Heat-treatment shops, carbide makers and test houses need a replaceable diamond cone indenter for their Rockwell hardness testers. The point wears or gets chipped, and the user must be able to change it at the machine without adjusting the tester. Hardness is read from the depth left in the specimen, where 0.002 mm is one unit. Anything that settles behind the point is therefore read as softness.

The indenter is handled with bare fingers, wiped with alcohol and used dry indoors. It fits the tester's plunger, whose front face is ground square to the socket. The socket floor is only drilled. A side screw stops the indenter turning or dropping out, but must not carry the test force.

The maker is a small turning and grinding workshop. Its own wheels cannot cut diamond, so that work goes to an outside diamond cutter.

| Item | Target or limit |
|---|---|
| Yearly volume | 5,000 |
| Scales | 20–95 HRA, 40–77 HRD, 20–70 HRC |
| Preliminary force | 98 N |
| Total force, A / D / C | 588 / 981 / 1,471 N |
| Point, to ISO 6508-2 and ASTM E18 | 120° ± 0.35°, tip radius 0.2 ± 0.01 mm |
| Polished diamond behind the tip | at least 0.3 mm |
| Cone axis to mounting axis | within 0.5° |
| Contact with specimen | diamond only |
| Lasting settlement at full force, after bedding in | 0.4 µm at most |
| Tip ahead of plunger face | 14 to 18 mm |
| Plunger face | Ø12 mm, not to be overhung |
| Plunger socket | Ø6.35 H7, 12.5 mm deep |
| Side screw | M4, Ø2.5 mm flat point, centred 6 mm behind the face |

# The design

**What a micrometre costs**

The force is modest, but the allowed movement is tiny. One Rockwell unit is 0.002 mm, so 1 µm of lasting slip anywhere between tip and plunger costs half a unit. I therefore want few joints, all in compression, with nothing in the load path that creeps. The worst load is scale C at 1,471 N.

The deepest dent comes from the softest specimen on the A scale. At 20 HRA the remaining depth is (100 − 20) × 0.002 = 0.16 mm. Dent depth under a cone goes roughly with the root of force, and √(98/588) = 0.41, so the full depth is about 0.16/0.59 = 0.27 mm. The exposed diamond must be taller than that, and taller than the 0.3 mm the standard asks.

**Where the force enters the plunger**

The force could go through the end of the shank onto the socket floor, or through a shoulder onto the plunger face. The floor is only drilled, so a shank end would rest on tool marks and bed in for a long time. The face is ground and square, so I use a shoulder.

A plain Ø9 mm body stepping down to the shank would leave a ring of 29 mm² after a 0.1 mm edge break, at 50 MPa. A Ø10 mm collar, 2.1 mm thick, gives π/4 × (9.8² − 6.35²) = 44 mm² and 34 MPa, and a wider base to square the axis. It stays inside the Ø12 mm face. An R0.4 fillet joins collar and body.

The shank then only has to centre. It is Ø6.34 mm, the middle of g6 in the H7 socket, at full diameter for 10 mm. A 0.4 mm chamfer leads it in. Its end lies 11.35 mm behind the shoulder, 1.15 mm off the socket floor.

Between shank and shoulder I cut a Ø6 mm relief. Without it the grinding wheel's rounded corner would leave metal in the angle and hold the shoulder off the face. The R0.15 fillet at the root of the shoulder ends at Ø6.3 mm, just inside the socket's mouth.

The side screw gets a flat 0.34 mm deep and 2.86 mm wide, enough for its 2.5 mm point. A burr at the point's edge can rise about 0.08 mm before it reaches the locating diameter, so the screw is tightened lightly. The flat is open to the shank's end and runs out in an R0.5 radius just short of the relief, so the screw can sit well either side of its nominal 6 mm. An open flat gives the screw nothing to catch on, so friction alone holds up the indenter's weight of about 0.1 N. At a friction coefficient of 0.1, that takes only 1 N on the screw.

**Seating the stone**

This joint decides whether the indenter reads true. The stone pushes back with 1,471 N over its own plan area. At Ø2.82 mm that is 6.26 mm², or 235 MPa.

Glue is out, since an epoxy fails at around 100 MPa and creeps before that. Ordinary brazing needs a thin, even gap. A rough crystal in a drilled hole has nothing of the kind, so I would have to grind every stone to a shape or fit every pocket by hand, about a hundred a week. Voids in a thick braze would let the stone settle.

I choose to hot-press metal powder round the stone. The powder takes the shape of stone and pocket, so neither needs a fit. It is tungsten-copper, with about a third of its volume a silver-copper-titanium filler. The titanium makes the filler wet diamond, and the same filler brazes the bond to the steel. I estimate that the filler alone yields at about 290 MPa, which is still to be tested. A Ø2 mm stone would bear at 468 MPa, well past that, and 290 MPa is reached at Ø2.54 mm, so I take a stone of about Ø2.8 mm.

The stone is a long, rounded natural crystal, about 2.8 × 3.7 mm as bought. It stands on its fourfold axis, and its ends taper at about 70° included. The bond supports the lower taper and closes over the girdle, leaving only Ø1.5 mm exposed. When the tip is drawn out of a dent, the stone is held by shape as well as by braze.

The pocket is Ø4 mm with a 140° drilled floor, left as drilled, its point 4 mm behind the tip. That leaves 0.59 mm of bond beside the girdle and at least 0.62 mm under the stone. The steel round the pocket is 2.5 mm thick at the full body diameter.

**A nose that stays off the lap**

The cone of 120° and its tangent 0.2 mm radius meet the bond 0.40 mm behind the tip. If bond and steel carried on at 120°, the flat lap would rub on metal over the whole nose while it tried to polish diamond. I slope the nose at 115°. Measured along the axis, it falls 0.07 mm clear of the cone at Ø4 mm and 0.22 mm at Ø9 mm.

A much sharper nose would clear better, but it thins the metal that holds the stone in. At 115° the bond's lip is a 22.5° wedge, and at 90° it would be only 10°.

**Steel and processes**

The holder is one piece, because a separate nose would add a joint that could settle. At 5,000 a year it is turned from Ø11 mm bar, with nose, body and pocket first and the shank second. The flat is milled while the steel is soft.

Hot-pressing takes place in a vacuum, which protects the diamond, at about 960 °C. That is close to a hardening heat, so I pick a steel that hardens in gas from there: stainless 420, at about 42 HRC. An oil-hardening steel would need a quench that shocks the stone. Stainless also stands fingers and alcohol without a coating, which would be one more layer under the shoulder.

Shank and shoulder are ground in one setting, so they are square to each other. Nose and bond are ground in one pass. The diamond cutter then grinds and laps cone and radius in one holding on the ground shank. The rough stone stands nearly 0.4 mm over the finished tip to allow for this. The stone is the only bought part.

**Order of assembly**

1. Turn, mill, deburr and degrease the holder.
2. Drop the sintered powder pellet into the pocket and stand the stone in its dimple.
3. Slide a graphite sleeve over the body, with a punch that keeps the stone's upper end on the axis.
4. Hot-press in a vacuum, quench in gas and temper.
5. Grind shank and shoulder, then nose and bond.
6. Grind and lap the point, measure it, and compare it on test blocks.

**Check against the brief**

- Volume of 5,000: the processes suit it, with no dedicated forming dies for the holder. Output of the hot press is to be tested.
- Force of 1,471 N, which also covers A and D: to be tested with a proof load. Simple bearing gives 34 MPa at the shoulder and 235 MPa at the stone against an estimated 290 MPa, without the stresses left by cooling.
- Cone 120° and radius 0.2 mm: drawn at nominal. The tolerances are to be tested on every point.
- Polished diamond: 0.40 mm as drawn against 0.3 mm. With the stone 0.05 mm off centre and 0.05 mm low, the loss is (0.05 + 0.05 tan 35°)/(tan 60° − tan 35°) = 0.08 mm, which leaves 0.32 mm. Natural crystals also vary in taper, so this is to be tested on each piece.
- Cone axis within 0.5°: drawn coaxial, and to be tested on each piece.
- Diamond-only contact: met on C and D, where the same sum gives dents of about 0.22 and 0.18 mm. At 20 HRA it is about 0.27 mm against 0.40 mm, or 0.32 mm for the badly set stone. Soft metal piling up round the dent could use that last margin, so this end of the A scale is to be tested.
- Settlement of 0.4 µm: to be tested, after two discarded trial indentations have bedded the shoulder.
- Reach: met, 15.65 mm against 14 to 18 mm.
- Change without adjusting the tester: met for height, by that reach. That the readings agree as well is not shown until each point has been compared on test blocks.
- Plunger face: met, Ø10 mm on Ø12 mm.
- Socket and side screw: met, with the clearances above.
- Fingers, alcohol and dry use: met by the bare stainless steel. The copper in the bond may tarnish, but it lies off the seating faces.

The weak spots are my own trades. The setting of the stone leaves only 0.02 mm to spare at its worst, and the 0.05 mm errors behind that are assumed. They must be measured on trial pieces before release, and if they prove larger, the stone must be exposed to more than Ø1.5 mm. The bond thins to a feather edge at the diamond, which has to be examined for flaking after the proof load. The powder mix and the 960 °C heat both need proving, since one heat has to braze the stone and harden the steel. A knock can still chip the point, and a chipped or loose stone means a new indenter.

design.py (build123d, millimetres) builds the pieces and their assembly, and ends with product, the parts list, where each made piece names the folder of its shop programs. Its other words: joins: how the copies of a body hold; order: each copy with the way it comes from, and how far; stands: false if it is held, hung or bolted down; mounted: what a wall, door or bench holds; set: formed after fitting; part_of: the larger machine; carries: the load of its use; yearly: how many are made in a year; spec: the ratings, loads, sizes and flows of such a product.

FILE: design.py
"""Rockwell diamond cone indenter, tip up on the end of its shank."""
from math import radians, sin, tan

from build123d import *


# Point to ISO 6508-2; cone and radius are ground and lapped together on the mounted stone
LENGTH = 27
CONE_ANGLE = 120
TIP_R = 0.2
EXPOSED_D = 1.5  # polished to 0.4 behind the tip; the standard asks 0.3
TEST_FORCE = 1471  # N, scale C

# Holder
TIP_TO_SHOULDER = 15.65
NOSE_ANGLE = 115  # bond and steel fall away behind the point, clear of the lap
BODY_D = 9
COLLAR_D = 10
COLLAR_H = 2.1
COLLAR_FILLET = 0.4
EDGE_BREAK = 0.1
SOCKET_D = 6.35  # the 1/4 in plunger socket of a Rockwell tester
SHANK_PLAY = 0.01  # middle of g6, for a sliding fit in H7
SHANK_D = SOCKET_D - SHANK_PLAY
SHANK_L = 10  # at full diameter, from chamfer to neck
SHANK_CHAMFER = 0.4
NECK_D = 6  # relief, so that the shoulder seats on the plunger's face
NECK_RAMP = 30
NECK_FILLET = 0.15  # ends inside the socket's mouth
ACROSS_FLAT = 6  # the plunger's side screw bears on the flat
FLAT_L = 10.3
FLAT_FILLET = 0.5  # runs out just short of the neck
FLAT_HEADING = 195
POCKET_D = 4
TIP_TO_FLOOR = 4  # to the point of the drilled pocket
DRILL_ANGLE = 140

# Rough stone: a long, rounded crystal on its fourfold axis, drawn as a double cone
STONE_D = 3  # where the two cones would meet; 2.8 over the rounded girdle
STONE_ANGLE = 70  # included, at each end
STONE_FILLET = 0.4


def cone_height(d, angle):
    """Length over which a cone of that included angle widens by d."""
    return d / 2 / tan(radians(angle / 2))


APEX_Z = LENGTH + TIP_R / sin(radians(CONE_ANGLE / 2)) - TIP_R
EXPOSED_Z = APEX_Z - cone_height(EXPOSED_D, CONE_ANGLE)
GIRDLE_Z = EXPOSED_Z - cone_height(STONE_D - EXPOSED_D, STONE_ANGLE)
FLOOR_Z = LENGTH - TIP_TO_FLOOR
FLOOR_H = cone_height(POCKET_D, DRILL_ANGLE)
SHOULDER_Z = LENGTH - TIP_TO_SHOULDER
COLLAR_Z = SHOULDER_Z + COLLAR_H
SHANK_Z = SHANK_CHAMFER + SHANK_L
NECK_Z = SHANK_Z + cone_height(SHANK_D - NECK_D, 2 * NECK_RAMP)
FLAT_X = ACROSS_FLAT - SHANK_D / 2


def on_nose(d, base=0):
    """Radius, and height above base, at which the nose is d across."""
    return d / 2, EXPOSED_Z - cone_height(d - EXPOSED_D, NOSE_ANGLE) - base


def corner(sketch, r, z):
    return sketch.vertices().sort_by_distance((r, z))[0]


def make_holder():
    """Shank, collar, body and nose in one; the collar's underside takes the test force."""
    with BuildPart() as holder:
        with BuildSketch(Plane.XZ) as section:
            Polygon((0, 0), (SHANK_D / 2, 0), (SHANK_D / 2, SHANK_Z),
                    (NECK_D / 2, NECK_Z), (NECK_D / 2, SHOULDER_Z),
                    (COLLAR_D / 2, SHOULDER_Z), (COLLAR_D / 2, COLLAR_Z),
                    (BODY_D / 2, COLLAR_Z), on_nose(BODY_D), on_nose(0), align=None)
            fillet(corner(section, BODY_D / 2, COLLAR_Z), COLLAR_FILLET)
            fillet(corner(section, NECK_D / 2, SHOULDER_Z), NECK_FILLET)
            chamfer(corner(section, COLLAR_D / 2, SHOULDER_Z), EDGE_BREAK)
            chamfer(corner(section, SHANK_D / 2, 0), SHANK_CHAMFER)
        revolve(axis=Axis.Z)
        # Pocket, left as drilled: the bond takes its shape
        with BuildSketch(Plane.XZ):
            Polygon((0, FLOOR_Z), (POCKET_D / 2, FLOOR_Z + FLOOR_H), (POCKET_D / 2, LENGTH),
                    on_nose(0), align=None)
        revolve(axis=Axis.Z, mode=Mode.SUBTRACT)
        # Flat for the side screw
        with BuildSketch(Plane.XZ) as flat:
            with Locations((FLAT_X, 0)):
                Rectangle(SHANK_D / 2, FLAT_L, align=Align.MIN)
            fillet(corner(flat, FLAT_X, FLAT_L), FLAT_FILLET)
        extrude(amount=SHANK_D / 2, both=True, mode=Mode.SUBTRACT)
    return holder.part


def make_diamond():
    """The stone as lapped, about the middle of its girdle; all that is buried stays rough."""
    lower_z = -cone_height(STONE_D, STONE_ANGLE)
    with BuildPart() as diamond:
        with BuildSketch(Plane.XZ) as section:
            Polygon((0, lower_z), (STONE_D / 2, 0), on_nose(EXPOSED_D, GIRDLE_Z),
                    (0, APEX_Z - GIRDLE_Z), align=None)
            fillet(corner(section, STONE_D / 2, 0), STONE_FILLET)
            mirror(about=Plane.YZ)
            fillet(corner(section, 0, lower_z), STONE_FILLET)
            fillet(corner(section, 0, APEX_Z - GIRDLE_Z), TIP_R)
            split(bisect_by=Plane.YZ)
        revolve(axis=Axis.Z)
    return diamond.part


def make_bond():
    """As hot-pressed in the pocket: it beds the stone from below and closes over its girdle."""
    stone = make_diamond()
    with BuildPart() as bond:
        with BuildSketch(Plane.XZ):
            Polygon((0, 0), (POCKET_D / 2, FLOOR_H), on_nose(POCKET_D, FLOOR_Z),
                    on_nose(EXPOSED_D, FLOOR_Z), (0, EXPOSED_Z - FLOOR_Z), align=None)
        revolve(axis=Axis.Z)
        with Locations((0, 0, GIRDLE_Z - FLOOR_Z)):
            add(stone, mode=Mode.SUBTRACT)
    return bond.part


if __name__ == "__main__":
    assembly = Compound(children=[
        Location((0, 0, 0), (0, 0, FLAT_HEADING)) * make_holder(),  # Holder-1
        Location((0, 0, GIRDLE_Z)) * make_diamond(),  # Diamond-1
        Location((0, 0, FLOOR_Z)) * make_bond(),  # Bond-1
    ])

product = {
    "name": "Rockwell diamond cone indenter",
    "yearly": 5000,
    "part_of": "Rockwell hardness tester",
    "pieces": {
        # Hardened, as the stone's seat needs
        "Holder": {"folder": "holder", "material": "stainless steel 420", "finish": "stainless steel"},
        # Bought rough and set with about 0.4 over the tip; it gets its point in the holder's last set-up
        "Diamond": {"bought": "natural diamond, rough rounded crystal 2.8 x 3.7, 0.17 ct, free of flaws",
                    "material": "crystal diamond", "grams": 0.034, "finish": "#34303a polished"},
        # Tungsten-copper setting powder, a third of its volume active silver-copper-titanium filler;
        "Bond": {"folder": "bond", "material": "tungsten-copper contact", "finish": "#96857a metal", "set": True},
    },
    # The filler is in the bond and wets stone and steel where it is pressed on them, so there is no gap
    "joins": [["Diamond-1", "Bond-1", "braze"], ["Bond-1", "Holder-1", "braze"]],
    # The bond goes in as a pellet, the stone stands in its dimple, and both are hot-pressed home
    "order": [{"put": ["Holder-1"]},
              {"put": ["Bond-1"], "from": [0, 0, 1], "travel": 2 * TIP_TO_FLOOR},
              {"put": ["Diamond-1"], "from": [0, 0, 1], "travel": 3 * TIP_TO_FLOOR}],
    "stands": False,
    "mounted": ["Holder-1"],  # tip down in the tester's plunger, by its side screw
    "carries": [{"on": ["Diamond-1"], "newtons": TEST_FORCE}],
    "spec": {"size": [COLLAR_D, COLLAR_D, LENGTH], "grams": 10,
             # The customary 1/4 in shank, which has no standard name
             "mates": [["Holder-1", f"Rockwell indenter shank {SOCKET_D}", [0, 0, SHOULDER_Z], [0, 0, -1]]],
             "loads": [{"on": "Diamond-1", "newtons": TEST_FORCE, "way": [0, 0, -1], "at": [0, 0, LENGTH]}]},
}
